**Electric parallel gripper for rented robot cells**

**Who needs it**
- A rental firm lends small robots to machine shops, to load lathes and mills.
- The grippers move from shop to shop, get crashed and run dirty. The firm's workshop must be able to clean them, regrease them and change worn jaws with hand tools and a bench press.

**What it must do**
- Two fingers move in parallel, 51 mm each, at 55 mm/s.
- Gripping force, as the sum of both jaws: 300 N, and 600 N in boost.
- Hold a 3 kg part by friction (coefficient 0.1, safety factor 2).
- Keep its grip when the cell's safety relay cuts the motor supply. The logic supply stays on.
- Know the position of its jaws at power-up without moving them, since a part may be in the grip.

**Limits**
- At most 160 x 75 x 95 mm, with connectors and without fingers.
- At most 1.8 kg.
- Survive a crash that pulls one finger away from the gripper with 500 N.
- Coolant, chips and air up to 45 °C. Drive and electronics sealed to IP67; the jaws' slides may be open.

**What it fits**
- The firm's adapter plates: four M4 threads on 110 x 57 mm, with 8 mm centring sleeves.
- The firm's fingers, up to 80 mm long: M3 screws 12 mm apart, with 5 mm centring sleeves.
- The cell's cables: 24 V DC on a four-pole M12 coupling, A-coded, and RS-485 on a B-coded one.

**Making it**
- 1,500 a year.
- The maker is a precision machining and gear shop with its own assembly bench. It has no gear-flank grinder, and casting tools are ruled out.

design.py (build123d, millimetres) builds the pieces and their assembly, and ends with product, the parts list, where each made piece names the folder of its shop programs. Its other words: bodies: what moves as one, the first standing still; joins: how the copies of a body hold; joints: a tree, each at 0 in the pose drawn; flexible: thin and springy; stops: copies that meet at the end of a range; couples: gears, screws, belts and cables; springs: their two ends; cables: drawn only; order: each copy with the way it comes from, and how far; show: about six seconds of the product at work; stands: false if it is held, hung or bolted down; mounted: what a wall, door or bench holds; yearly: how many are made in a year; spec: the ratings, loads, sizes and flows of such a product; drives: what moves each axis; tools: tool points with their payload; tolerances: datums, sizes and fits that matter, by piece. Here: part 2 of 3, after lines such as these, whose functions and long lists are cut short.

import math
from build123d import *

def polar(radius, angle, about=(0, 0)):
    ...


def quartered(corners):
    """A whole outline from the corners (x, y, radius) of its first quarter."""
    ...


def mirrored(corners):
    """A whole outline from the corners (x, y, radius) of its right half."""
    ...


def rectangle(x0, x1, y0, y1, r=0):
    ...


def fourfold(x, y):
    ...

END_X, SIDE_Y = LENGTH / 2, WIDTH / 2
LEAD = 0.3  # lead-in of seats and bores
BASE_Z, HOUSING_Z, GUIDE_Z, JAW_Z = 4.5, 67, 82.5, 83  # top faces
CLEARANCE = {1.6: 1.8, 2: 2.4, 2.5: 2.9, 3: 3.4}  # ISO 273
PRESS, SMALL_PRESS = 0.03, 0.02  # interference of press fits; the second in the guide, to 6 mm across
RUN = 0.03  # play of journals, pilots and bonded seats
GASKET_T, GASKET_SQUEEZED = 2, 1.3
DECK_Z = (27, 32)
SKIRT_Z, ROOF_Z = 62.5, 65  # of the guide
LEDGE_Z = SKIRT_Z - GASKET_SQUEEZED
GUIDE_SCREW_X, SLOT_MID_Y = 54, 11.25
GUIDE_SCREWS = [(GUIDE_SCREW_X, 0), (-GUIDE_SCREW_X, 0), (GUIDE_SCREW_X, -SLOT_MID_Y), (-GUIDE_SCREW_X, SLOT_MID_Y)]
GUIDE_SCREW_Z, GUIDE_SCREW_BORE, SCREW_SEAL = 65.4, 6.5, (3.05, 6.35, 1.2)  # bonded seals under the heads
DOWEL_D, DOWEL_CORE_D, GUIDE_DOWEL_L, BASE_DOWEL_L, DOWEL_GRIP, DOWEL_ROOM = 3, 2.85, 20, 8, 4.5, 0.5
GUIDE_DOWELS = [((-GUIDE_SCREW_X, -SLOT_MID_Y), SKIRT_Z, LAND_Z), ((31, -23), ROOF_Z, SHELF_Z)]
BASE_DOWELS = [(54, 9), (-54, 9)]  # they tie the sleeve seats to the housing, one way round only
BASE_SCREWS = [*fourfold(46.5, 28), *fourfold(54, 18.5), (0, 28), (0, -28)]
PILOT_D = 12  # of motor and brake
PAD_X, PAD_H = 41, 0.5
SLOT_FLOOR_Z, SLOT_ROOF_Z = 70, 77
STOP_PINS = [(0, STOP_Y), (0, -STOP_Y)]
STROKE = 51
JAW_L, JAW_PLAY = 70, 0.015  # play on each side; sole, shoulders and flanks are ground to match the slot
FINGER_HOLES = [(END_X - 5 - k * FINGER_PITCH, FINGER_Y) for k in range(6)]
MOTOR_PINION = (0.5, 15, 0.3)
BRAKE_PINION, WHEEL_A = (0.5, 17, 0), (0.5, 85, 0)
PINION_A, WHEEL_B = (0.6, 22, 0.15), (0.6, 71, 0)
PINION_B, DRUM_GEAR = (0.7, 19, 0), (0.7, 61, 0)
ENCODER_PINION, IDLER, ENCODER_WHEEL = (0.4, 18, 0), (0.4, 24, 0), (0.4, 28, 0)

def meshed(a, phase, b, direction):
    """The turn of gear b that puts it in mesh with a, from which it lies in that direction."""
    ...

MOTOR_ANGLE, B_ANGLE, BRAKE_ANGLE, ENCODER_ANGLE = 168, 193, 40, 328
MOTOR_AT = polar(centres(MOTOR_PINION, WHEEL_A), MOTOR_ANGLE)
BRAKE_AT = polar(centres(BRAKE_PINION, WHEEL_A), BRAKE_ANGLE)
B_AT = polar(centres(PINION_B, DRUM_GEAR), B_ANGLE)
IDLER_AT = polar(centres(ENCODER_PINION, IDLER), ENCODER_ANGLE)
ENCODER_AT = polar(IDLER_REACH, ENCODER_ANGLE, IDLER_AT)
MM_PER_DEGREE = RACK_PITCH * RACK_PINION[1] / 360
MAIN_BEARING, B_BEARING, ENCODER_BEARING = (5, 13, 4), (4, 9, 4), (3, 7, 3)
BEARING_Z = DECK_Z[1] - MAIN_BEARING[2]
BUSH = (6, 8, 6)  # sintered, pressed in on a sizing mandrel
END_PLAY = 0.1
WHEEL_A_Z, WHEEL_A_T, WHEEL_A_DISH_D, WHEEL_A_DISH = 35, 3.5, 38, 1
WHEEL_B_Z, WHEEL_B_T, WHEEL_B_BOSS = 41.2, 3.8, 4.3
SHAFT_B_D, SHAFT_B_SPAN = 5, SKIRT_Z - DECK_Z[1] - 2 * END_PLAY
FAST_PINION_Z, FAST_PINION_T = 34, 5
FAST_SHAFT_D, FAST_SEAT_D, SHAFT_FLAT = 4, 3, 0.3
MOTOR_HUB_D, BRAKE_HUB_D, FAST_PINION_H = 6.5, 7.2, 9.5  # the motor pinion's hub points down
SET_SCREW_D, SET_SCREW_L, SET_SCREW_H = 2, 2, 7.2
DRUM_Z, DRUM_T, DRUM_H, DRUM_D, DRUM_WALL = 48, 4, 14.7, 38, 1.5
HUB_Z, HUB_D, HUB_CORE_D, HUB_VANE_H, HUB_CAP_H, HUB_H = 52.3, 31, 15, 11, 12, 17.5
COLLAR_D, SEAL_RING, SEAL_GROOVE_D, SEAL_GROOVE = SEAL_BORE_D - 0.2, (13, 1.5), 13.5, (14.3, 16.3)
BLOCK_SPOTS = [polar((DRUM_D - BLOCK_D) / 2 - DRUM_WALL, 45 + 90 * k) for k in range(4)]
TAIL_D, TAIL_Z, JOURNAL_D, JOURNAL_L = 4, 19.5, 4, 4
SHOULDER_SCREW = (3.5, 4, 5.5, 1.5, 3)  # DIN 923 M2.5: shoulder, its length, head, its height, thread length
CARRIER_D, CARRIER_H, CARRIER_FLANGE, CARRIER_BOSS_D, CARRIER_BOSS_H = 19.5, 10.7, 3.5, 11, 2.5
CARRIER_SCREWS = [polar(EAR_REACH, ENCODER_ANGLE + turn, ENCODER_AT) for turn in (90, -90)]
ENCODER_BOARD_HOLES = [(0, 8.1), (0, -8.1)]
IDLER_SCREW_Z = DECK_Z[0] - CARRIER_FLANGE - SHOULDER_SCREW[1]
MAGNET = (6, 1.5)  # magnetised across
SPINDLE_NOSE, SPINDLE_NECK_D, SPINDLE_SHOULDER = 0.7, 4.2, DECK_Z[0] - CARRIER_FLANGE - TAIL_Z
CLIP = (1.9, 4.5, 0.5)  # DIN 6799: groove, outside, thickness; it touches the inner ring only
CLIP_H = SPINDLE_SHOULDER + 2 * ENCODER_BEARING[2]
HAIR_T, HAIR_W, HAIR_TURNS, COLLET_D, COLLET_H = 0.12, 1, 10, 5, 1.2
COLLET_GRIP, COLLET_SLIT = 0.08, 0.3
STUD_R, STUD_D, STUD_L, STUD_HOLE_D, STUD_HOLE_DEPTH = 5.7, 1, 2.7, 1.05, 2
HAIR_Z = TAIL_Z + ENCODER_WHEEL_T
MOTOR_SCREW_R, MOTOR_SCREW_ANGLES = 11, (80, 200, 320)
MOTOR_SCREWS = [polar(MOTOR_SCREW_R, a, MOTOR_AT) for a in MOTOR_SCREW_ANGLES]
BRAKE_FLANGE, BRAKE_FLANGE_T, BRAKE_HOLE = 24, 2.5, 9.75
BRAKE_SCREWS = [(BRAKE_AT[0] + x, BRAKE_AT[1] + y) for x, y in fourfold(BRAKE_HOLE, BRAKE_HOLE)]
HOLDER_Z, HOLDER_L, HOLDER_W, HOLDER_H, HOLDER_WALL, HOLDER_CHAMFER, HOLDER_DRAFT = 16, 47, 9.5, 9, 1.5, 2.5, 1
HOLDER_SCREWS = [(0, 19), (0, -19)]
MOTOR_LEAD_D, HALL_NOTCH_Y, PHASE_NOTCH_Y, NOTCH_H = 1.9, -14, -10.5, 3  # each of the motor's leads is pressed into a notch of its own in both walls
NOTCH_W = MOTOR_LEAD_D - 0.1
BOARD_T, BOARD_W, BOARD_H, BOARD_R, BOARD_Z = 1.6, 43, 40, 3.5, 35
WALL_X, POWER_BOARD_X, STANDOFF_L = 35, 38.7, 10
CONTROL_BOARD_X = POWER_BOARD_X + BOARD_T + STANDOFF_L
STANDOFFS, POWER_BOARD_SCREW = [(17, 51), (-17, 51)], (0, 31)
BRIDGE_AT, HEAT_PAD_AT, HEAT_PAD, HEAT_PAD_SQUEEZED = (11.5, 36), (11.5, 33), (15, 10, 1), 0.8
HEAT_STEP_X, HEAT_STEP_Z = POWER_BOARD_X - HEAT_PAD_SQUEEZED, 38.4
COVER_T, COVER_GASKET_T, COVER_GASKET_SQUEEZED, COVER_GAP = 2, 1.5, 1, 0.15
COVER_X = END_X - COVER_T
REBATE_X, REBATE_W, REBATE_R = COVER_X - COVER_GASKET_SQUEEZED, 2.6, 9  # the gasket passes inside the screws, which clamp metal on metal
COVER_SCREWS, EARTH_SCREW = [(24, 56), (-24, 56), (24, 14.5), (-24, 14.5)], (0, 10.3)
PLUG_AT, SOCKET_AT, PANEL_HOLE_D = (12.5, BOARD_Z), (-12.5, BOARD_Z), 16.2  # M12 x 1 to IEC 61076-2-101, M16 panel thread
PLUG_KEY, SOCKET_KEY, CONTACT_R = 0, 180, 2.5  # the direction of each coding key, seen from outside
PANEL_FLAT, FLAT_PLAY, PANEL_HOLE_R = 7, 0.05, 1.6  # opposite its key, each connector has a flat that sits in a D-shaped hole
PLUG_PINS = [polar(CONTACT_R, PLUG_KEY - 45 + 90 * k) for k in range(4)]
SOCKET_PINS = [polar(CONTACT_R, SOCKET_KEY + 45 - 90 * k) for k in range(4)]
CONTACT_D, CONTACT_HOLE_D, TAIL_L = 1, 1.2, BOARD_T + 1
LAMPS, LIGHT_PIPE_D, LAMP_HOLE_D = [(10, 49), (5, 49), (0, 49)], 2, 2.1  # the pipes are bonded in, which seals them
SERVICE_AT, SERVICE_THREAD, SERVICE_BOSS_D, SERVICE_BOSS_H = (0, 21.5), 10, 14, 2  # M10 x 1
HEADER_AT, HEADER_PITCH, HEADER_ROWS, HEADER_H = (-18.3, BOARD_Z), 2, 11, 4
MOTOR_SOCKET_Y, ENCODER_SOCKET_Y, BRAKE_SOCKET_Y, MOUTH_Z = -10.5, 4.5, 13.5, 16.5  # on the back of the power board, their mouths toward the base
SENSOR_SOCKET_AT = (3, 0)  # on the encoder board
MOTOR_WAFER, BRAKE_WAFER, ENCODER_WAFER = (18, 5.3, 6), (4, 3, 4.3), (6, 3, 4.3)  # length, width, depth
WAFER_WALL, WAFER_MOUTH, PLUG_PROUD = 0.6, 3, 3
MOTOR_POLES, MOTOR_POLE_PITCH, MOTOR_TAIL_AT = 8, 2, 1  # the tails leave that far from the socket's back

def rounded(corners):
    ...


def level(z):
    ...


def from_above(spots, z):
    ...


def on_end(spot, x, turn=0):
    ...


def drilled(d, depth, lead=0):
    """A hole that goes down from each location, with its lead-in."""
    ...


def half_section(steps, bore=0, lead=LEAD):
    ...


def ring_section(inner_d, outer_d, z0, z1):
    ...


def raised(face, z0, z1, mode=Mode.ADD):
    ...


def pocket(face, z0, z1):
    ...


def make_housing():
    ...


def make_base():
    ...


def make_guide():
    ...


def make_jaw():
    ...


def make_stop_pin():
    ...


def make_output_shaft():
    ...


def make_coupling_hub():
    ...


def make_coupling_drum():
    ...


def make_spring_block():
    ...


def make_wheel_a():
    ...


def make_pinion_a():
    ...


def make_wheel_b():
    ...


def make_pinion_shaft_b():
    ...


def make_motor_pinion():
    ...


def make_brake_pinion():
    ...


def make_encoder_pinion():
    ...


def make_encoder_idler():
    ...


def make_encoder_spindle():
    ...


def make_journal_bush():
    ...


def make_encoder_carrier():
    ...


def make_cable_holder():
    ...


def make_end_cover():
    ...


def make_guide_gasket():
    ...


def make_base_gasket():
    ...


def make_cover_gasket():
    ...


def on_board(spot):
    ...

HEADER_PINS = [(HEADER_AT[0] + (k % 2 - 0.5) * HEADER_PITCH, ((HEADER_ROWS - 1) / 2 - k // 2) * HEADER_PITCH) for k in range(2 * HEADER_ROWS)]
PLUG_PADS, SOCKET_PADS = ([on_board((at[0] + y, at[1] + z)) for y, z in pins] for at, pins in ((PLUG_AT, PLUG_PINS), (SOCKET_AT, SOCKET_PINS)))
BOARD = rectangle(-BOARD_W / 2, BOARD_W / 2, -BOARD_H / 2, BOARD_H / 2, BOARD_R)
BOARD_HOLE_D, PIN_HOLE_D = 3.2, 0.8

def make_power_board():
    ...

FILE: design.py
def make_control_board():
    with BuildPart() as board:
        raised(rounded(BOARD), 0, BOARD_T)
        with from_above(map(on_board, STANDOFFS), BOARD_T):
            drilled(BOARD_HOLE_D, BOARD_T)
        with from_above(HEADER_PINS, BOARD_T):
            drilled(PIN_HOLE_D, BOARD_T)
        with from_above(PLUG_PADS + SOCKET_PADS, BOARD_T):
            drilled(CONTACT_HOLE_D, BOARD_T)
    return board.part


ENCODER_BOARD_D = 20.5


def make_encoder_board():
    with BuildPart() as board:
        Cylinder(ENCODER_BOARD_D / 2, BOARD_T, align=(Align.CENTER, Align.CENTER, Align.MIN))
        with from_above(ENCODER_BOARD_HOLES, BOARD_T):
            drilled(CLEARANCE[1.6], BOARD_T)
    return board.part


# Bought parts


def plain(steps, bore=0, lead=0):
    with BuildPart() as part:
        revolve(half_section(steps, bore, lead), Axis.Z)
    return part.part


def hexagon(across_flats):
    with BuildSketch() as sketch:
        RegularPolygon(across_flats / 2, 6, major_radius=False)
    return sketch.sketch


def make_cap_screw(d, length):
    head, key = {1.6: (3, 1.5), 2.5: (4.5, 2), 3: (5.5, 2.5)}[d]
    with BuildPart() as screw:
        revolve(half_section([(d, -length, 0.12 * d), (d, 0, 0), (head, 0, 0), (head, d, 0.09 * d)]), Axis.Z)
        pocket(hexagon(key), 0.45 * d, d)
    return screw.part


def make_pan_screw(d, length):
    with BuildPart() as screw:
        revolve(half_section([(d, -length, 0.12 * d), (d, 0, 0), (2 * d, 0, 0), (2 * d, 0.8 * d, 0)]), Axis.Z)
        fillet(screw.edges().sort_by(Axis.Z)[-1], 0.44 * d)
        with BuildSketch(level(0.8 * d)):
            Rectangle(d, 0.25 * d)
            Rectangle(0.25 * d, d)
        extrude(amount=-0.5 * d, mode=Mode.SUBTRACT)
    return screw.part


def make_countersunk_screw(d, length):
    with BuildPart() as screw:
        revolve(half_section([(d, -length, 0.1 * d), (d, -0.62 * d, 0), (2.24 * d, 0, 0)]), Axis.Z)
        pocket(hexagon({2.5: 1.5, 3: 2}[d]), -0.44 * d, 0)
    return screw.part


def make_set_screw():
    with BuildPart() as screw:
        revolve(half_section([(SET_SCREW_D, -SET_SCREW_L, 0.24), (SET_SCREW_D, 0, 0)]), Axis.Z)
        pocket(hexagon(0.9), -0.8, 0)
    return screw.part


def make_shoulder_screw():
    shoulder, length, head, high, thread = SHOULDER_SCREW
    with BuildPart() as screw:
        revolve(half_section([(2.5, -length - thread, 0.3), (2.5, -length, 0), (shoulder, -length, 0), (shoulder, 0, 0), (head, 0, 0), (head, high, 0.2)]), Axis.Z)
        pocket(rounded(rectangle(-head, head, -0.3, 0.3)), high / 2, high)
    return screw.part


def make_dowel(length):
    return plain([(DOWEL_D, 0, 0.3), (DOWEL_D, length, 0.3)])


def make_bush():
    return plain([(BUSH[1] + PRESS, 0, 0.3), (BUSH[1] + PRESS, BUSH[2], 0.3)], BUSH[0], 0.2)


def make_screw_seal():
    return plain([(SCREW_SEAL[1], 0, 0), (SCREW_SEAL[1], SCREW_SEAL[2], 0)], SCREW_SEAL[0])


def make_magnet():
    return plain([(MAGNET[0], 0, 0.2), (MAGNET[0], MAGNET[1], 0.2)])


def raceway(size, play=0):
    return ring_section(size[0] + round(0.325 * (size[1] - size[0]), 1) - 0.4 + 2 * play, size[1], size[2] / 3 + play, 2 * size[2] / 3 - play)


def make_inner_ring(size):
    d = round(size[0] + 0.325 * (size[1] - size[0]), 1)
    with BuildPart() as inner:
        revolve(half_section([(d, 0, 0), (d, size[2], 0)], size[0], 0.15), Axis.Z)
        revolve(raceway(size), Axis.Z, mode=Mode.SUBTRACT)
    return inner.part


def make_outer_ring(size):
    ring = round(0.325 * (size[1] - size[0]), 1)
    with BuildPart() as outer:
        revolve(ring_section(size[1] - ring, size[1], 0, size[2]), Axis.Z)
        revolve(ring_section(size[0] + ring + 0.1, size[1], 0.3, size[2] - 0.3), Axis.Z)
        revolve(raceway(size, 0.05), Axis.Z)
    return outer.part


def make_o_ring(bore, cord):
    with BuildPart() as ring:
        Torus((bore + cord) / 2, cord / 2)
    return ring.part


def make_clip():
    with BuildPart() as clip:
        revolve(ring_section(CLIP[0], CLIP[1], 0, CLIP[2]), Axis.Z)
        with BuildSketch():
            Polygon((0, -0.8), (CLIP[1], -1.2), (CLIP[1], 1.2), (0, 0.8), align=None)
        extrude(amount=CLIP[2], mode=Mode.SUBTRACT)
    return clip.part


def make_hairspring():
    """A spiral of half circles, from the stud inward to the collet; the outermost coil stands off to clear the stud."""
    outer, inner = STUD_R - STUD_D / 2 - 2 * HAIR_T, COLLET_D / 2 + HAIR_T / 2
    step = (outer - inner) / (2 * HAIR_TURNS - 2)
    crossings = [STUD_R, -outer - step, *[(-1) ** k * (outer - k * step) for k in range(2 * HAIR_TURNS - 1)]]
    with BuildPart() as spring:
        with BuildSketch(level(COLLET_H - HAIR_W)):
            with BuildLine():
                for side in (HAIR_T / 2, -HAIR_T / 2):
                    for a, b in zip(crossings, crossings[1:]):
                        CenterArc(((a + b) / 2, 0), abs(a - b) / 2 + side, 0 if a > 0 else 180, 180)
                for x in (crossings[0], crossings[-1]):
                    Line((x - HAIR_T / 2, 0), (x + HAIR_T / 2, 0))
            make_face()
        extrude(amount=HAIR_W)
        with from_above([(STUD_R, 0)], COLLET_H - HAIR_W):
            Cylinder(STUD_D / 2, STUD_L, align=(Align.CENTER, Align.CENTER, Align.MIN))
    return spring.part


def make_collet():
    with BuildPart() as collet:
        revolve(half_section([(COLLET_D, 0, 0), (COLLET_D, COLLET_H, 0)], SPINDLE_NECK_D - COLLET_GRIP, 0.1), Axis.Z)
        pocket(rounded(rectangle(-COLLET_D, 0, -COLLET_SLIT / 2, COLLET_SLIT / 2)), 0, COLLET_H)
    return collet.part


MOTOR_TAB_Y, MOTOR_TAB_Z = -21, -7.5


def make_motor_stator():
    with BuildPart() as stator:
        revolve(half_section([(27, -15.5, 0), (27, MOTOR_TAB_Z, 0), (34, MOTOR_TAB_Z, 0), (34, -6.5, 0), (28, -6.5, 0), (28, -2.5, 0), (30, -2.5, 0.3), (30, 0, 0.3),
                              (PILOT_D - RUN, 0, 0), (PILOT_D - RUN, 1.5, LEAD)], FAST_SHAFT_D + 0.1, 0), Axis.Z)
        raised(rounded(rectangle(-6.5, 6.5, MOTOR_TAB_Y, -14, 1)), MOTOR_TAB_Z, -6.5)
        raised(rounded(rectangle(-6, 6, MOTOR_TAB_Y + 0.3, -16.8)), MOTOR_TAB_Z - 5, MOTOR_TAB_Z)
        with from_above([polar(MOTOR_SCREW_R, a) for a in MOTOR_SCREW_ANGLES], 0):
            drilled(3, 4)
    return stator.part


def shaft_flat(z0, z1):
    pocket(rounded(rectangle(FAST_SEAT_D / 2 - SHAFT_FLAT, FAST_SEAT_D, -FAST_SEAT_D, FAST_SEAT_D)), z0, z1)


def make_motor_rotor():
    top = FAST_PINION_Z + FAST_PINION_T - DECK_Z[0]
    shoulder = top - FAST_PINION_H
    with BuildPart() as rotor:
        revolve(half_section([(32, -18, 0.8), (32, -9, 0)]), Axis.Z)
        with from_above([(0, 0)], -9):
            drilled(27.6, 7.5)
        revolve(half_section([(FAST_SHAFT_D, -19, LEAD), (FAST_SHAFT_D, shoulder, 0), (FAST_SEAT_D, shoulder, 0), (FAST_SEAT_D, top, LEAD)]), Axis.Z)
        shaft_flat(shoulder + 0.5, top - FAST_PINION_T)
    return rotor.part


def make_brake_body():
    with BuildPart() as body:
        raised(rounded(quartered([(BRAKE_FLANGE / 2, BRAKE_FLANGE / 2, 2.25)])), -BRAKE_FLANGE_T, 0)
        revolve(half_section([(22, -13.5, 0.3), (22, 0, 0), (PILOT_D - RUN, 0, 0), (PILOT_D - RUN, 1.5, LEAD)]), Axis.Z)
        with from_above([(0, 0)], 1.5):
            drilled(FAST_SHAFT_D + 0.1, 15)
        with from_above(fourfold(BRAKE_HOLE, BRAKE_HOLE), 0):
            drilled(2.7, BRAKE_FLANGE_T)
    return body.part


def make_brake_rotor():
    top, foot = FAST_PINION_Z + FAST_PINION_H + 1.5 - DECK_Z[0], FAST_PINION_Z - DECK_Z[0]
    with BuildPart() as rotor:
        revolve(half_section([(15, -19, 0.5), (15, -15.3, 0), (22, -15.3, 0.3), (22, -13.7, 0), (FAST_SHAFT_D, -13.7, 0),
                              (FAST_SHAFT_D, foot, 0), (FAST_SEAT_D, foot, 0), (FAST_SEAT_D, top, LEAD)]), Axis.Z)
        shaft_flat(foot + FAST_PINION_T, top)
    return rotor.part


FLANGE_D, FLANGE_AF, FLANGE_T, PANEL_RING, INSERT_D = 21, 19.5, 2.5, (16, 1), 8.1
NUT_AF, PLUG_NUT_H, SOCKET_NUT_H = 18, 4, 3
CONTACT_FOOT = CONTROL_BOARD_X + BOARD_T - COVER_X


def thread_crests(d, pitch, z0, count):
    for k in range(count):
        z = z0 + (k + 0.5) * pitch
        with BuildSketch(Plane.XZ, mode=Mode.PRIVATE) as groove:
            Polygon((d / 2 - 0.55 * pitch, z), (d / 2 + 0.1, z - 0.42 * pitch), (d / 2 + 0.1, z + 0.42 * pitch), align=None)
        revolve(groove.sketch, Axis.Z, mode=Mode.SUBTRACT)


def connector_body(front, key):
    """From the inner face of the cover. The shell ends at its flange, 4.6 above the control board; only the contacts reach the board."""
    with BuildPart() as body:
        revolve(half_section([(FLANGE_D, -FLANGE_T, 0.3), (FLANGE_D, 0, 0), (16, 0, 0), *front], INSERT_D, 0), Axis.Z)
        raised(hexagon(FLANGE_AF).rotate(Axis.Z, 30), -FLANGE_T, front[-1][1], Mode.INTERSECT)
        revolve(ring_section(16, 18.7, -0.8, 0), Axis.Z, mode=Mode.SUBTRACT)
        pocket(rounded(rectangle(-FLANGE_D, -PANEL_FLAT, -FLANGE_D, FLANGE_D)).rotate(Axis.Z, key), 0, front[0][1])
    return body.part


def make_power_plug():
    with BuildPart() as plug:
        add(connector_body([(16, 10.5, 0.7), (10.8, 10.5, 0), (10.8, 12.5, 0), (12, 12.5, 0.5), (12, 18, 0.5), (10.5, 18, 0), (10.5, 20.5, 0.3)], PLUG_KEY))
        thread_crests(16, 1.5, COVER_T + PLUG_NUT_H, 3)
        thread_crests(12, 1, 13.2, 4)
        with from_above([(0, 0)], 20.5):
            drilled(9.4, 10)
    return plug.part


def make_plug_insert():
    with BuildPart() as insert:
        revolve(half_section([(INSERT_D, -FLANGE_T, 0), (INSERT_D, 10.5, 0), (9.4, 10.5, 0), (9.4, 20.3, 0)]), Axis.Z)
        with from_above([(0, 0)], 20.3):
            drilled(8.3, 8.8)
        with from_above(PLUG_PINS, 11.5):
            drilled(CONTACT_D, 11.5 + FLANGE_T)
        with from_above([polar(4, PLUG_KEY)], 11.5):
            Cylinder(0.65, 8, align=(Align.CENTER, Align.CENTER, Align.MIN))  # A coding
    return insert.part


def make_bus_socket():
    with BuildPart() as socket:
        add(connector_body([(16, 9.5, 0.5), (13.2, 9.5, 0), (13.2, 15, 0.3)], SOCKET_KEY))
        thread_crests(16, 1, COVER_T + SOCKET_NUT_H + 0.1, 4)
        with from_above([(0, 0)], 15):
            drilled(11.5, 8)
    return socket.part


def make_socket_insert():
    with BuildPart() as insert:
        revolve(half_section([(INSERT_D, -FLANGE_T, 0), (INSERT_D, 16.5, 0.4)]), Axis.Z)
        with from_above(SOCKET_PINS, 16.5):
            drilled(1.2, 7)
            drilled(CONTACT_D, 16.5 + FLANGE_T)
        with from_above([polar(4, SOCKET_KEY)], 16.5):
            drilled(1.6, 7)
    return insert.part


def make_contact(tip):
    """Its collar stands between the board and the insert."""
    return plain([(CONTACT_D, CONTACT_FOOT - TAIL_L, 0.2), (CONTACT_D, CONTACT_FOOT, 0), (1.6, CONTACT_FOOT, 0), (1.6, -FLANGE_T, 0), (CONTACT_D, -FLANGE_T, 0), (CONTACT_D, tip, 0.2)])


def make_panel_nut(height):
    with BuildPart() as nut:
        revolve(half_section([(21, 0, 0), (21, height - 0.8, 0), (NUT_AF, height, 0)], 16, 0), Axis.Z)
        raised(hexagon(NUT_AF), 0, height, Mode.INTERSECT)
    return nut.part


SERVICE_RING = (10, 1.2)


def make_service_plug():
    with BuildPart() as plug:
        revolve(half_section([(SERVICE_THREAD, -4, 0.5), (SERVICE_THREAD, 0, 0), (14.5, 0, 0), (14.5, 1.2, 0), (12, 1.7, 0)]), Axis.Z)
        revolve(ring_section(SERVICE_THREAD, 13.2, 0, 0.95), Axis.Z, mode=Mode.SUBTRACT)
        with Locations((0, 0, 12.4)):
            Cylinder(12, 2.2, rotation=(90, 0, 0), mode=Mode.SUBTRACT)  # coin slot
    return plug.part


def make_light_pipe():
    with BuildPart() as pipe:
        revolve(half_section([(LIGHT_PIPE_D, -7.5, 0.2), (LIGHT_PIPE_D, 0, 0), (2.8, 0, 0), (2.8, 1, 0)]), Axis.Z)
        fillet(pipe.edges().sort_by(Axis.Z)[-1], 0.7)
    return pipe.part


def make_thermal_pad():
    with BuildPart() as pad:
        Box(*HEAT_PAD, align=(Align.CENTER, Align.CENTER, Align.MIN))
    return pad.part


def make_standoff():
    with BuildPart() as standoff:
        raised(hexagon(5), 0, STANDOFF_L)
        revolve(half_section([(3, -6, 0.3), (3, 0, 0)]), Axis.Z)
        with from_above([(0, 0)], STANDOFF_L):
            drilled(3, 6)
    return standoff.part


HEADER = quartered([(HEADER_PITCH, HEADER_PITCH * HEADER_ROWS / 2, 0)])
PIN_W, PIN_L = 0.5, 3.5


def header_pins():
    with BuildSketch() as pins:
        with GridLocations(HEADER_PITCH, HEADER_PITCH, 2, HEADER_ROWS):
            Rectangle(PIN_W, PIN_W)
    return pins.sketch


def make_socket_strip():
    with BuildPart() as strip:
        raised(rounded(HEADER), 0, STANDOFF_L - HEADER_H)
        pocket(header_pins(), 1, STANDOFF_L - HEADER_H)
        raised(header_pins(), -TAIL_L, 0)
    return strip.part


def make_pin_header():
    with BuildPart() as header:
        raised(rounded(HEADER), -HEADER_H, 0)
        raised(header_pins(), -HEADER_H - PIN_L, TAIL_L)
    return header.part


def wafer_mouth(size, grip=0):
    """Two corners are filled, so that the plug goes in one way only."""
    x, y = size[0] / 2 - WAFER_WALL + grip / 2, size[1] / 2 - WAFER_WALL + grip / 2
    return mirrored([(x - 0.5, -y, 0), (x, -y + 0.5, 0), (x, y, 0)])


def make_wafer(size):
    with BuildPart() as wafer:
        raised(rounded(quartered([(size[0] / 2, size[1] / 2, 0)])), 0, size[2])
        pocket(rounded(wafer_mouth(size)), size[2] - WAFER_MOUTH, size[2])
    return wafer.part


def make_motor_socket():
    with BuildPart() as socket:
        add(make_wafer(MOTOR_WAFER))
        with Locations((0, MOTOR_WAFER[1] / 2, MOTOR_TAIL_AT)):
            with GridLocations(MOTOR_POLE_PITCH, 0, MOTOR_POLES, 1):
                Box(PIN_W, TAIL_L, PIN_W, align=(Align.CENTER, Align.MIN, Align.CENTER))
    return socket.part


def make_lead_plug(size):
    with BuildPart() as plug:
        raised(rounded(wafer_mouth(size, PRESS)), size[2] - WAFER_MOUTH, size[2])
        raised(rounded(quartered([(size[0] / 2, size[1] / 2 - 0.2, 0)])), size[2], size[2] + PLUG_PROUD)
    return plug.part


def upright(at, z, turn=0):
    return Location((*at, z), (0, 0, turn))


def inverted(at, z):
    return Location((*at, z), (180, 0, 0))


def hanging(y, size):
    """A socket that lies on the back of the power board, its mouth downward."""
    return inverted((POWER_BOARD_X - size[1] / 2, y), MOUTH_Z + size[2]) * Location((0, 0, 0), (0, 0, -90))


CENTRE = (0, 0)
PINION_B_TURN = meshed(DRUM_GEAR, 0, PINION_B, B_ANGLE)
PINION_A_TURN = meshed(WHEEL_B, 0, PINION_A, B_ANGLE + 180)
MOTOR_TURN = meshed(WHEEL_A, 0, MOTOR_PINION, MOTOR_ANGLE)
BRAKE_TURN = meshed(WHEEL_A, 0, BRAKE_PINION, BRAKE_ANGLE)
IDLER_TURN = meshed(ENCODER_PINION, 0, IDLER, ENCODER_ANGLE)
SPINDLE_TURN = meshed(IDLER, IDLER_TURN, ENCODER_WHEEL, ENCODER_ANGLE)
ENCODER_BOARD_Z = DECK_Z[0] - CARRIER_H - BOARD_T
SENSOR_SOCKET_XY = polar(SENSOR_SOCKET_AT[0], ENCODER_ANGLE, ENCODER_AT)

if __name__ == "__main__":
    jaw, block, bush = make_jaw(), make_spring_block(), make_bush()
    b_inner, b_outer = make_inner_ring(B_BEARING), make_outer_ring(B_BEARING)
    small_inner, small_outer = make_inner_ring(ENCODER_BEARING), make_outer_ring(ENCODER_BEARING)
    m3_10, m25_8, m25_6, m16_5 = make_cap_screw(3, 10), make_cap_screw(2.5, 8), make_cap_screw(2.5, 6), make_cap_screw(1.6, 5)
    m3_6, cover_screw = make_cap_screw(3, 6), make_pan_screw(2, 8)
    base_screw, motor_screw = make_countersunk_screw(3, 10), make_countersunk_screw(3, 8)
    guide_dowel, base_dowel = make_dowel(GUIDE_DOWEL_L), make_dowel(BASE_DOWEL_L)
    stop_pin, standoff, light_pipe = make_stop_pin(), make_standoff(), make_light_pipe()
    panel_ring, plug_contact, socket_contact = make_o_ring(*PANEL_RING), make_contact(18), make_contact(9.5)
    encoder_wafer, encoder_plug = make_wafer(ENCODER_WAFER), make_lead_plug(ENCODER_WAFER)
    motor_socket, encoder_socket, brake_socket = hanging(MOTOR_SOCKET_Y, MOTOR_WAFER), hanging(ENCODER_SOCKET_Y, ENCODER_WAFER), hanging(BRAKE_SOCKET_Y, BRAKE_WAFER)
    encoder = upright(ENCODER_AT, DECK_Z[0], ENCODER_ANGLE)
    sensor_socket = encoder * inverted(SENSOR_SOCKET_AT, -CARRIER_H - BOARD_T) * Location((0, 0, 0), (0, 0, 90))
    small_bearings = [upright(ENCODER_AT, TAIL_Z + SPINDLE_SHOULDER + k * ENCODER_BEARING[2]) for k in (0, 1)]
    b_bearings = [upright(B_AT, z) for z in (BEARING_Z, DECK_Z[1] + SHAFT_B_SPAN)]
    motor_pinion = upright(MOTOR_AT, FAST_PINION_Z, MOTOR_TURN) * inverted(CENTRE, FAST_PINION_T)
    brake_pinion = upright(BRAKE_AT, FAST_PINION_Z, BRAKE_TURN)
    set_screw, screw_seal = make_set_screw(), make_screw_seal()
    assembly = Compound(children=[
        upright(CENTRE, 0) * make_housing(),  # Housing-1
        upright(CENTRE, 0) * make_base(),  # Base-1
        upright(CENTRE, BASE_Z - (GASKET_T - GASKET_SQUEEZED) / 2) * make_base_gasket(),  # Base gasket-1
        *[inverted(at, PAD_H + 0.1) * base_screw for at in BASE_SCREWS],  # Base screw
        upright(CENTRE, HOUSING_Z) * make_guide(),  # Guide-1
        upright(CENTRE, LEDGE_Z - (GASKET_T - GASKET_SQUEEZED) / 2) * make_guide_gasket(),  # Guide gasket-1
        *[upright(at, GUIDE_SCREW_Z) * screw_seal for at in GUIDE_SCREWS],  # Screw seal
        *[upright(at, GUIDE_SCREW_Z + SCREW_SEAL[2]) * m3_10 for at in GUIDE_SCREWS],  # Guide screw
        *[inverted(at, z + DOWEL_GRIP) * guide_dowel for at, z, _ in GUIDE_DOWELS],  # Guide dowel
        *[inverted(at, BASE_Z + GASKET_SQUEEZED + DOWEL_GRIP) * base_dowel for at in BASE_DOWELS],  # Base dowel
        *[upright(CENTRE, SLOT_FLOOR_Z + JAW_PLAY, turn) * jaw for turn in (0, 180)],  # Jaw
        *[upright(at, ROOF_Z) * stop_pin for at in STOP_PINS],  # Stop pin
        upright(CENTRE, SLOT_ROOF_Z) * make_journal_bush(),  # Journal bush-1
        upright(CENTRE, DECK_Z[1]) * make_output_shaft(),  # Output shaft-1
        upright(CENTRE, HUB_Z, 90) * make_coupling_hub(),  # Coupling hub-1
        upright(CENTRE, HUB_Z + sum(SEAL_GROOVE) / 2) * make_o_ring(*SEAL_RING),  # Shaft seal-1
        *[upright(at, DRUM_Z + DRUM_T) * block for at in BLOCK_SPOTS],  # Spring block
        upright(CENTRE, DRUM_Z) * make_coupling_drum(),  # Coupling drum-1
        upright(CENTRE, HUB_Z - END_PLAY - BUSH[2]) * bush,  # Drum bush-1
        upright(CENTRE, BEARING_Z) * make_outer_ring(MAIN_BEARING),  # Main bearing outer-1
        upright(CENTRE, BEARING_Z) * make_inner_ring(MAIN_BEARING),  # Main bearing inner-1
        upright(CENTRE, WHEEL_A_Z) * make_wheel_a(),  # Wheel A-1
        upright(CENTRE, WHEEL_A_Z, PINION_A_TURN) * make_pinion_a(),  # Pinion A-1
        *[upright(CENTRE, z) * bush for z in (DECK_Z[1] + END_PLAY, HUB_Z - 2 * END_PLAY - 2 * BUSH[2])],  # Gear bush
        upright(B_AT, WHEEL_B_Z) * make_wheel_b(),  # Wheel B-1
        upright(B_AT, DECK_Z[1], PINION_B_TURN) * make_pinion_shaft_b(),  # Pinion shaft B-1
        *[place * b_outer for place in b_bearings],  # B bearing outer
        *[place * b_inner for place in b_bearings],  # B bearing inner
        upright(MOTOR_AT, DECK_Z[0]) * make_motor_stator(),  # Motor stator-1
        upright(MOTOR_AT, DECK_Z[0], MOTOR_TURN) * make_motor_rotor(),  # Motor rotor-1
        motor_pinion * make_motor_pinion(),  # Motor pinion-1
        motor_pinion * on_end((0, SET_SCREW_H), FAST_SEAT_D / 2 - SHAFT_FLAT + SET_SCREW_L) * set_screw,  # Set screw-1
        *[upright(at, DECK_Z[1] - 0.1) * motor_screw for at in MOTOR_SCREWS],  # Motor screw
        upright(BRAKE_AT, DECK_Z[0]) * make_brake_body(),  # Brake body-1
        upright(BRAKE_AT, DECK_Z[0], BRAKE_TURN) * make_brake_rotor(),  # Brake rotor-1
        brake_pinion * make_brake_pinion(),  # Brake pinion-1
        brake_pinion * on_end((0, SET_SCREW_H), FAST_SEAT_D / 2 - SHAFT_FLAT + SET_SCREW_L) * set_screw,  # Set screw-2
        *[inverted(at, DECK_Z[0] - BRAKE_FLANGE_T) * m25_6 for at in BRAKE_SCREWS],  # Brake screw
        upright(CENTRE, TAIL_Z) * make_encoder_pinion(),  # Encoder pinion-1
        upright(IDLER_AT, IDLER_SCREW_Z + END_PLAY, IDLER_TURN) * make_encoder_idler(),  # Encoder idler-1
        inverted(IDLER_AT, IDLER_SCREW_Z) * make_shoulder_screw(),  # Idler screw-1
        encoder * make_encoder_carrier(),  # Encoder carrier-1
        *[inverted(at, DECK_Z[0] - CARRIER_FLANGE) * m25_8 for at in CARRIER_SCREWS],  # Carrier screw
        upright(ENCODER_AT, TAIL_Z, SPINDLE_TURN) * make_encoder_spindle(),  # Encoder spindle-1
        *[place * small_outer for place in small_bearings],  # Encoder bearing outer
        *[place * small_inner for place in small_bearings],  # Encoder bearing inner
        upright(ENCODER_AT, TAIL_Z + CLIP_H) * make_clip(),  # Spindle clip-1
        upright(ENCODER_AT, HAIR_Z, ENCODER_ANGLE) * make_hairspring(),  # Hairspring-1
        upright(ENCODER_AT, HAIR_Z, ENCODER_ANGLE) * make_collet(),  # Hairspring collet-1
        upright(ENCODER_AT, TAIL_Z - SPINDLE_NOSE) * make_magnet(),  # Magnet-1
        upright(ENCODER_AT, ENCODER_BOARD_Z, ENCODER_ANGLE) * make_encoder_board(),  # Encoder board-1
        *[encoder * inverted(at, -CARRIER_H - BOARD_T) * m16_5 for at in ENCODER_BOARD_HOLES],  # Encoder board screw
        *[place * encoder_wafer for place in (sensor_socket, encoder_socket)],  # Encoder socket
        *[place * encoder_plug for place in (sensor_socket, encoder_socket)],  # Encoder plug
        upright(CENTRE, HOLDER_Z) * make_cable_holder(),  # Cable holder-1
        *[inverted(at, HOLDER_Z - HOLDER_WALL - 0.5) * m25_8 for at in HOLDER_SCREWS],  # Holder screw

        on_end(HEAT_PAD_AT, HEAT_STEP_X - (HEAT_PAD[2] - HEAT_PAD_SQUEEZED) / 2) * make_thermal_pad(),  # Thermal pad-1
        on_end((0, BOARD_Z), POWER_BOARD_X) * make_power_board(),  # Power board-1
        motor_socket * make_motor_socket(),  # Motor socket-1
        motor_socket * make_lead_plug(MOTOR_WAFER),  # Motor plug-1
        brake_socket * make_wafer(BRAKE_WAFER),  # Brake socket-1
        brake_socket * make_lead_plug(BRAKE_WAFER),  # Brake plug-1
        on_end(HEADER_AT, POWER_BOARD_X + BOARD_T) * make_socket_strip(),  # Socket strip-1
        *[on_end(at, POWER_BOARD_X + BOARD_T) * standoff for at in STANDOFFS],  # Standoff
        on_end(POWER_BOARD_SCREW, POWER_BOARD_X + BOARD_T) * m3_6,  # Board screw-1
        on_end((0, BOARD_Z), CONTROL_BOARD_X) * make_control_board(),  # Control board-1
        *[on_end(at, CONTROL_BOARD_X + BOARD_T) * m3_6 for at in STANDOFFS],  # Board screw
        on_end(HEADER_AT, CONTROL_BOARD_X) * make_pin_header(),  # Pin header-1
        on_end(PLUG_AT, COVER_X) * make_power_plug(),  # Power plug-1
        on_end(PLUG_AT, COVER_X) * make_plug_insert(),  # Power plug insert-1
        *[on_end(PLUG_AT, COVER_X) * upright(at, 0) * plug_contact for at in PLUG_PINS],  # Power plug contact
        on_end(SOCKET_AT, COVER_X) * make_bus_socket(),  # Bus socket-1
        on_end(SOCKET_AT, COVER_X) * make_socket_insert(),  # Bus socket insert-1
        *[on_end(SOCKET_AT, COVER_X) * upright(at, 0) * socket_contact for at in SOCKET_PINS],  # Bus socket contact
        *[on_end(at, COVER_X - 0.4) * panel_ring for at in (PLUG_AT, SOCKET_AT)],  # Panel seal
        on_end(PLUG_AT, END_X, 15) * make_panel_nut(PLUG_NUT_H),  # Panel nut-1
        on_end(SOCKET_AT, END_X, 30) * make_panel_nut(SOCKET_NUT_H),  # Socket nut-1
        on_end(CENTRE, COVER_X) * make_end_cover(),  # End cover-1
        on_end(CENTRE, REBATE_X - (COVER_GASKET_T - COVER_GASKET_SQUEEZED) / 2) * make_cover_gasket(),  # Cover gasket-1
        *[on_end(at, END_X) * cover_screw for at in COVER_SCREWS],  # Cover screw
        on_end(EARTH_SCREW, END_X - 0.1) * make_countersunk_screw(2.5, 8),  # Earth screw-1
        *[on_end(at, END_X) * light_pipe for at in LAMPS],  # Light pipe
        on_end(SERVICE_AT, END_X) * make_service_plug(),  # Service plug-1
        on_end(SERVICE_AT, END_X + 0.475) * make_o_ring(*SERVICE_RING),  # Service seal-1
    ])


def made(name, material, finish):
    return {name: {"folder": name.lower().replace(" ", "_"), "material": material, "finish": finish}}


def thread(male, d, pitch, start, end):
    return {"male": male, "d": d, "pitch": pitch, "from": start, "to": end}


def copies(name, count):
    return [f"{name}-{k + 1}" for k in range(count)]


def put(names, way, travel):
    return {"put": names if isinstance(names, list) else [names], "from": way, "travel": travel}


def group(name, first, *steps):
    return {"group": name, "steps": [{"put": first if isinstance(first, list) else [first]}, *steps]}


def spins(name, at):
    return {"name": name, "type": "hinge", "on": "frame", "moves": name, "at": [*at, DECK_Z[1]], "axis": UP}


def lead(d, finish, *points):
    return {"d": d, "finish": finish, "through": [["frame", list(at), list(way)] for at, way in points]}


def motor_lead(finish, start_y, notch_y, pass_y, plug_y, heading):
    """From the motor through both notches of the holder, along the floor, and up into its plug."""
    plug, floor = (MOTOR_PLUG_X, plug_y), PLUG_Z - LEAD_BEND
    return lead(MOTOR_LEAD_D, finish, ((MOTOR_LEAD_X, start_y, MOTOR_LEAD_Z), OUT), *[((side * HOLDER_W / 2, notch_y, NOTCH_Z), OUT) for side in (-1, 1)],
                ((ENCODER_AT[0] + 3, pass_y, floor), OUT), ((*polar(-LEAD_BEND, heading, plug), floor), (*polar(1, heading), 0)), ((*plug, PLUG_Z), UP))


def geared(follows, drive, follower, driver, between):
    return {"follows": follows, "drive": drive, "ratio": -driver[1] / follower[1], "between": between}


UP, DOWN, OUT, IN = [0, 0, 1], [0, 0, -1], [1, 0, 0], [-1, 0, 0]
ALUMINIUM, GEAR_STEEL, SEAL_YELLOW = "aluminium 6061-T6", "case-hardening steel 16MnCr5", "#c8a530 rubber"
MOTOR = "flat brushless motor 32 mm, high-torque type, outer rotor, Hall sensors, stepped shaft, 24 V 18 W, 37 mNm/A, 3.3 ohm, 41 mNm rated at 4150 rpm, 6200 rpm without load"
BRAKE = "permanent-magnet power-off holding brake 22 mm with shaft and bearings, 24 V 4 W, 0.2 Nm"
POWER_PLUG = "M12 panel plug, 4 poles, A-coded, M16 x 1.5 with a flat, for boards, with 0.5 mm axial float, 4 A, IP67"
BUS_SOCKET = "M12 panel socket, 4 poles, B-coded, M16 x 1 with a flat, for boards, with 0.5 mm axial float, IP67"
MOTOR_PLUG_X, SMALL_PLUG_X = (POWER_BOARD_X - size[1] / 2 for size in (MOTOR_WAFER, BRAKE_WAFER))
PLUG_Z, NOTCH_Z = MOUTH_Z - PLUG_PROUD, HOLDER_Z - HOLDER_H + NOTCH_H - NOTCH_W / 2
MOTOR_LEAD_X, MOTOR_LEAD_Y, MOTOR_LEAD_Z, LEAD_BEND = MOTOR_AT[0] + 6, MOTOR_AT[1] + MOTOR_TAB_Y, 16, 5.9
SENSOR_PLUG_Z = ENCODER_BOARD_Z - ENCODER_WAFER[2] - PLUG_PROUD

product = {
    "name": "Electric parallel gripper, 51 mm a jaw",
    "yearly": 1500,
    "pieces": {
        **made("Housing", ALUMINIUM, "anodised aluminium"),
        **made("Base", ALUMINIUM, "anodised aluminium"),
        **made("End cover", ALUMINIUM, "anodised aluminium"),
        **made("Encoder carrier", ALUMINIUM, "anodised aluminium"),
        **made("Guide", "aluminium 7075-T6", "#2a2a2c anodised"),
        **made("Jaw", "alloy steel 42CrMo4", "blackened steel"),
        **made("Stop pin", "alloy steel 42CrMo4", "steel"),
        **made("Output shaft", GEAR_STEEL, "steel"),
        **made("Coupling hub", "alloy steel 42CrMo4", "steel"),
        **made("Coupling drum", GEAR_STEEL, "steel"),
        **made("Spring block", "TPU", "#b5481e plastic"),
        **made("Wheel A", GEAR_STEEL, "steel"),
        **made("Pinion A", GEAR_STEEL, "steel"),
        **made("Wheel B", GEAR_STEEL, "steel"),
        **made("Pinion shaft B", GEAR_STEEL, "steel"),
        **made("Motor pinion", GEAR_STEEL, "steel"),
        **made("Brake pinion", "alloy steel 42CrMo4", "steel"),
        **made("Encoder pinion", "brass C360", "brass"),
        **made("Encoder idler", "acetal (POM)", "white plastic"),
        **made("Encoder spindle", "brass C360", "brass"),
        **made("Journal bush", "phosphor bronze", "nickel"),
        **made("Cable holder", "PA6-GF30", "black plastic"),
        **made("Guide gasket", "foam", SEAL_YELLOW),
        **made("Base gasket", "foam", SEAL_YELLOW),
        **made("Cover gasket", "foam", SEAL_YELLOW),
        **made("Power board", "FR4", "green plastic"),
        **made("Control board", "FR4", "green plastic"),
        **made("Encoder board", "FR4", "green plastic"),
        "Motor stator": {"bought": MOTOR, "finish": "aluminium", "material": "steel", "grams": 48,
                         "threads": [thread(False, 3, 0.5, [*polar(MOTOR_SCREW_R, a), 0], [*polar(MOTOR_SCREW_R, a), -4]) for a in MOTOR_SCREW_ANGLES]},
        "Motor rotor": {"bought": MOTOR, "finish": "chrome", "material": "steel", "grams": 24},
        "Brake body": {"bought": BRAKE, "finish": "steel", "material": "steel", "grams": 38},
        "Brake rotor": {"bought": BRAKE, "finish": "steel", "material": "steel", "grams": 11},
        "Main bearing outer": {"bought": "BEARING 695"}, "Main bearing inner": {"bought": "BEARING 695"},
        "B bearing outer": {"bought": "BEARING 684"}, "B bearing inner": {"bought": "BEARING 684"},
        "Encoder bearing outer": {"bought": "BEARING 683"}, "Encoder bearing inner": {"bought": "BEARING 683"},
        **{name: {"bought": "sintered bronze bush 6 x 8 x 6, oil-filled", "finish": "bronze", "material": "sintered bronze", "grams": 0.9} for name in ("Gear bush", "Drum bush")},
        "Shaft seal": {"bought": "ORING 13x1.5", "material": "rubber NBR", "finish": SEAL_YELLOW},
        "Panel seal": {"bought": "ORING 16x1", "material": "rubber NBR", "finish": SEAL_YELLOW},
        "Service seal": {"bought": "ORING 10x1.2", "material": "rubber NBR", "finish": SEAL_YELLOW},
        "Screw seal": {"bought": "bonded seal M3, stainless ring with an NBR lip", "finish": "stainless steel", "material": "stainless steel 304", "grams": 0.15},
        "Magnet": {"bought": "MAGNET 6x1.5"},
        "Spindle clip": {"bought": "DIN6799 1.9"},
        "Hairspring": {"bought": "instrument hairspring with stud, non-magnetic bronze strip 0.12 x 1, 10 turns, 0.065 N mm/rad", "finish": "bronze",
                       "material": "phosphor bronze", "grams": 0.25, "flexible": True},
        "Hairspring collet": {"bought": "slit collet 4.2 x 5 x 1.2, in which the strip's inner end is pinned", "finish": "brass", "material": "brass", "grams": 0.06},
        "Guide dowel": {"bought": "ISO2338 3x20"}, "Base dowel": {"bought": "ISO2338 3x8"},
        # Every screw but the earth screw goes in with medium threadlocker.
        "Guide screw": {"bought": "ISO4762 M3x10", "finish": "stainless steel"},
        "Base screw": {"bought": "ISO10642 M3x10", "finish": "stainless steel"}, "Motor screw": {"bought": "ISO10642 M3x8"},
        "Earth screw": {"bought": "ISO10642 M2.5x8", "finish": "stainless steel"},
        **{name: {"bought": "ISO4762 M2.5x8", "finish": "stainless steel"} for name in ("Carrier screw", "Holder screw")},
        "Cover screw": {"bought": "ISO7045 M2x8", "finish": "stainless steel"}, "Brake screw": {"bought": "ISO4762 M2.5x6", "finish": "stainless steel"},
        "Board screw": {"bought": "ISO4762 M3x6"}, "Encoder board screw": {"bought": "ISO4762 M1.6x5"},
        "Set screw": {"bought": "ISO4026 M2x2"},
        "Idler screw": {"bought": "shoulder screw DIN 923 M2.5 x 4", "finish": "steel", "material": "steel", "grams": 0.6,
                        "threads": [thread(True, 2.5, 0.45, [0, 0, -SHOULDER_SCREW[1]], [0, 0, -SHOULDER_SCREW[1] - SHOULDER_SCREW[4]])]},
        "Standoff": {"bought": "hexagon standoff M3 x 10, male and female", "finish": "nickel", "material": "brass", "grams": 1.4,
                     "threads": [thread(True, 3, 0.5, [0, 0, 0], [0, 0, -6]), thread(False, 3, 0.5, [0, 0, STANDOFF_L], [0, 0, STANDOFF_L - 6])]},
        "Power plug": {"bought": POWER_PLUG, "finish": "nickel", "material": "brass", "grams": 15, "threads": [thread(True, 16, 1.5, [0, 0, 0], [0, 0, 10.5])]},
        "Power plug insert": {"bought": POWER_PLUG, "finish": "black plastic", "material": "PA6-GF30", "grams": 1},
        "Bus socket": {"bought": BUS_SOCKET, "finish": "nickel", "material": "brass", "grams": 14, "threads": [thread(True, 16, 1, [0, 0, 0], [0, 0, 9.5])]},
        "Bus socket insert": {"bought": BUS_SOCKET, "finish": "#6fb52c plastic", "material": "PA6-GF30", "grams": 1},
        "Panel nut": {"bought": "flat connector nut M16 x 1.5, 18 across flats", "finish": "nickel", "material": "brass", "grams": 2,
                      "threads": [thread(False, 16, 1.5, [0, 0, 0], [0, 0, PLUG_NUT_H])]},
        "Socket nut": {"bought": "flat connector nut M16 x 1, 18 across flats", "finish": "nickel", "material": "brass", "grams": 2,
                       "threads": [thread(False, 16, 1, [0, 0, 0], [0, 0, SOCKET_NUT_H])]},
        **{f"{name} contact": {"bought": unit, "finish": "gold", "material": "brass", "grams": 0.2} for name, unit in (("Power plug", POWER_PLUG), ("Bus socket", BUS_SOCKET))},
        "Service plug": {"bought": "slotted screw plug M10 x 1", "finish": "nickel", "material": "brass", "grams": 4.5,
                         "threads": [thread(True, SERVICE_THREAD, 1, [0, 0, 0], [0, 0, -4])]},
        "Light pipe": {"bought": "light pipe 2 x 7.5 with a domed head", "finish": "white plastic", "material": "PC", "grams": 0.05},
        "Thermal pad": {"bought": "thermal pad 15 x 10 x 1, insulating, 3 W/mK, self-adhesive on one side", "finish": "grey rubber", "material": "silicone", "grams": 0.4},
        "Socket strip": {"bought": "socket strip 2 x 11, 2 mm pitch, 3 A", "finish": "black plastic", "material": "PBT-GF30", "grams": 0.9},
        "Pin header": {"bought": "pin header 2 x 11, 2 mm pitch, 3 A", "finish": "black plastic", "material": "PBT-GF30", "grams": 0.8},
        **{f"{lead} {part}": {"bought": f"keyed wire-to-board {part}, {kind}", "finish": "#e6dcb8 plastic", "material": "PA6", "grams": grams}
           for lead, kind, grams in (("Motor", "8 poles, 2 mm pitch, 3 A, side entry, through-hole series", 0.5), ("Brake", "2 poles, 1 mm pitch, 1 A, side entry, series with solder tabs", 0.05),
                                     ("Encoder", "4 poles, 1 mm pitch, 1 A, series with solder tabs, for top or side entry", 0.08))
           for part in ("socket", "plug")},
    },
    "bodies": {
        "frame": ["Housing-1"],
        "rear jaw": ["Jaw-1"],
        "front jaw": ["Jaw-2"],
        "output": ["Output shaft-1", "Coupling hub-1", "Shaft seal-1", "Main bearing inner-1", "Encoder pinion-1",
                   *copies("Spring block", 4), "Coupling drum-1", "Drum bush-1"],
        "gear B": ["Pinion shaft B-1", "Wheel B-1", *copies("B bearing inner", 2)],
        "gear A": ["Pinion A-1", "Wheel A-1", *copies("Gear bush", 2)],
        "motor": ["Motor rotor-1", "Motor pinion-1", "Set screw-1"],
        "brake": ["Brake rotor-1", "Brake pinion-1", "Set screw-2"],
        "idler": ["Encoder idler-1"],
        "encoder": ["Encoder spindle-1", *copies("Encoder bearing inner", 2), "Spindle clip-1", "Magnet-1", "Hairspring collet-1"],
    },
    "joins": [
        *[[name, "Housing-1", "press"] for name in copies("Base dowel", 2)],
        *[[name, "Guide-1", "press"] for name in ("Journal bush-1", *copies("Stop pin", 2), *copies("Guide dowel", 2))],
        *[[name, "Output shaft-1", "press"] for name in ("Coupling hub-1", "Main bearing inner-1")],
        ["Drum bush-1", "Coupling drum-1", "press"],
        *[[name, "Pinion A-1", "press"] for name in ("Wheel A-1", *copies("Gear bush", 2))],
        *[[name, "Pinion shaft B-1", "press"] for name in ("Wheel B-1", *copies("B bearing inner", 2))],
        *[[name, "Encoder carrier-1", "press"] for name in copies("Encoder bearing outer", 2)],
        *[[name, "Encoder spindle-1", "press"] for name in ("Hairspring collet-1", *copies("Encoder bearing inner", 2))],
        ["Motor pinion-1", "Motor rotor-1", "glue"], ["Brake pinion-1", "Brake rotor-1", "glue"],
        ["Encoder pinion-1", "Output shaft-1", "glue"], ["Magnet-1", "Encoder spindle-1", "glue"],
        *[[name, f"{unit} insert-1", "press"] for unit in ("Power plug", "Bus socket") for name in (f"{unit}-1", *copies(f"{unit} contact", 4))],  # as bought
        *[[name, "End cover-1", "glue"] for name in copies("Light pipe", 3)],
        ["Thermal pad-1", "Housing-1", "glue"],  # by its own adhesive face
        ["Encoder socket-1", "Encoder board-1", "solder"],
        *[[name, "Power board-1", "solder"] for name in ("Motor socket-1", "Brake socket-1", "Encoder socket-2", "Socket strip-1")],
        *[[name, "Control board-1", "solder"] for name in (*copies("Power plug contact", 4), *copies("Bus socket contact", 4), "Pin header-1")],
        # The plugs hold by their contacts and a detent, and pull out by hand
        *[[f"{lead} plug-{k}", f"{lead} socket-{k}", "press"] for lead, k in (("Motor", 1), ("Brake", 1), ("Encoder", 1), ("Encoder", 2))],
    ],
    "joints": [
        {"name": "grip", "type": "slide", "on": "frame", "moves": "rear jaw", "at": [0, SLOT_MID_Y, SLOT_ROOF_Z], "axis": IN, "range": [0, STROKE]},
        {"name": "front jaw", "type": "slide", "on": "frame", "moves": "front jaw", "at": [0, -SLOT_MID_Y, SLOT_ROOF_Z], "axis": OUT, "range": [0, STROKE]},
        spins("output", CENTRE), spins("gear B", B_AT), spins("gear A", CENTRE), spins("motor", MOTOR_AT), spins("brake", BRAKE_AT),
        spins("idler", IDLER_AT), spins("encoder", ENCODER_AT),
    ],
    "stops": [{"joint": joint, "at": at, "between": [f"Jaw-{k}", f"Stop pin-{k}"]} for joint, k in (("grip", 1), ("front jaw", 2)) for at in (0, STROKE)],
    "springs": [{"copy": "Hairspring-1", "from": ["frame", [*polar(STUD_R, ENCODER_ANGLE, ENCODER_AT), HAIR_Z + COLLET_H]],
                 "to": ["encoder", [*polar(COLLET_D / 2, ENCODER_ANGLE, ENCODER_AT), HAIR_Z + COLLET_H]]}],
    "couples": [
        {"follows": "output", "drive": "grip", "ratio": 1 / MM_PER_DEGREE, "between": ["Output shaft-1", "Jaw-1"]},
        {"follows": "front jaw", "drive": "output", "ratio": MM_PER_DEGREE, "between": ["Jaw-2", "Output shaft-1"]},
        geared("gear B", "output", PINION_B, DRUM_GEAR, ["Pinion shaft B-1", "Coupling drum-1"]),
        geared("gear A", "gear B", PINION_A, WHEEL_B, ["Pinion A-1", "Wheel B-1"]),
        geared("motor", "gear A", MOTOR_PINION, WHEEL_A, ["Motor pinion-1", "Wheel A-1"]),
        geared("brake", "gear A", BRAKE_PINION, WHEEL_A, ["Brake pinion-1", "Wheel A-1"]),
        geared("idler", "output", IDLER, ENCODER_PINION, ["Encoder idler-1", "Encoder pinion-1"]),
        geared("encoder", "idler", ENCODER_WHEEL, IDLER, ["Encoder spindle-1", "Encoder idler-1"]),
    ],
    # The sum of both jaws' forces: 41 mNm x 58.7 x 0.7 / 5.6 mm is 301 N, and 85 mNm (2.3 A, for the half second until the brake has closed) gives 624 N.
    # Long fingers add friction in the slides: at 80 mm, 600 N take 2.65 A and 300 N take 1.3 A. 5500 rpm gives 55 mm/s a jaw.
    # 600 N put 65 mNm on the brake, a third of what it holds.
    "drives": [{"joint": "grip", "by": ["Motor stator-1", "Motor rotor-1"], "rated": 300, "peak": 600, "speed": 55, "brake": True}],
    "tools": [{"on": "Jaw-1", "at": [*FINGER_HOLES[2], JAW_Z], "payload_kg": 3}],  # held in boost, between fingers on both jaws
    # Rails and leads
    # Power, 24 V 3.2 A peak, on two pins of the header each way: M12 plug pin 2 (white), return on pin 4; fuse, MOSFET against reverse polarity, and surge diode. Both contacts of the cell's safety relay lie
    #   in series in pin 2's wire; its stop button cuts this rail, so the bridge stops and the brake closes.
    # Logic, 24 V 0.1 A: M12 plug pin 1 (brown), return on pin 3; fuse, reverse diode, surge diode and damping resistor. Both returns are one 0 V.
    #   A converter on the control board makes 3.3 V 0.15 A for processor, bus, lamps and sensors.
    # Motor, chopped to 2.3 A peak, or to 2.65 A and at most 3 A when set for long fingers: three-phase bridge of 3 A on the power board, an enable line to each phase; phase lead 3 x 0.25 mm2, motor plug poles 1 to 3.
    # Hall sensors, 3.3 V: timer inputs of the processor; Hall lead 5 x 0.08 mm2, motor plug poles 4 to 8.
    # Brake, 24 V 0.17 A: bridge driver with its freewheel diodes on the power board, off while the processor is in reset; brake lead 2 x 0.08 mm2.
    #   For service, a command on the bus opens the brake with all three phases of the motor off.
    # Encoder, 3.3 V 10 mA: I2C of the processor; encoder lead 4 x 0.05 mm2.
    # Bus, RS-485: M12 socket pins 2 (line A, minus) and 4 (line B, plus), with a surge diode; ground on pin 3.
    # The motor's leads pass in front of the encoder, which stands between them and the brake's disc.
    "cables": [
        motor_lead("grey rubber", MOTOR_LEAD_Y + 3.25, PHASE_NOTCH_Y, -17, MOTOR_SOCKET_Y + 5, 45),
        motor_lead("black rubber", MOTOR_LEAD_Y + 1.25, HALL_NOTCH_Y, -20.5, MOTOR_SOCKET_Y - 3, 30),
        lead(1.2, "red rubber", ((*polar(11, 25, BRAKE_AT), 21), OUT), ((SMALL_PLUG_X, 21.5, PLUG_Z), DOWN), ((SMALL_PLUG_X, 17.5, 9.5), (0, -1, 0)), ((SMALL_PLUG_X, BRAKE_SOCKET_Y, PLUG_Z), UP)),
        lead(1, "grey rubber", ((*SENSOR_SOCKET_XY, SENSOR_PLUG_Z), DOWN), ((21.3, -9.9, 4.1), (1, 0.6, 0)), ((27.5, -5.5, 7.6), (1, 0.8, 0.1)), ((34.5, 1.3, 8), (1, 1.1, 0.1)),
             ((SMALL_PLUG_X, ENCODER_SOCKET_Y, PLUG_Z), UP)),
    ],
    "order": [
        {"put": ["Housing-1"]},
        put(copies("Base dowel", 2), DOWN, 15),
        group("motor", ["Motor stator-1", "Motor rotor-1"], put("Motor pinion-1", UP, 12), put("Set screw-1", [*polar(1, MOTOR_TURN), 0], 6)),
        put("@motor", DOWN, 40),
        put(copies("Motor screw", 3), UP, 50),
        group("brake", ["Brake body-1", "Brake rotor-1"], put("Brake pinion-1", UP, 15), put("Set screw-2", [*polar(1, BRAKE_TURN), 0], 6)),
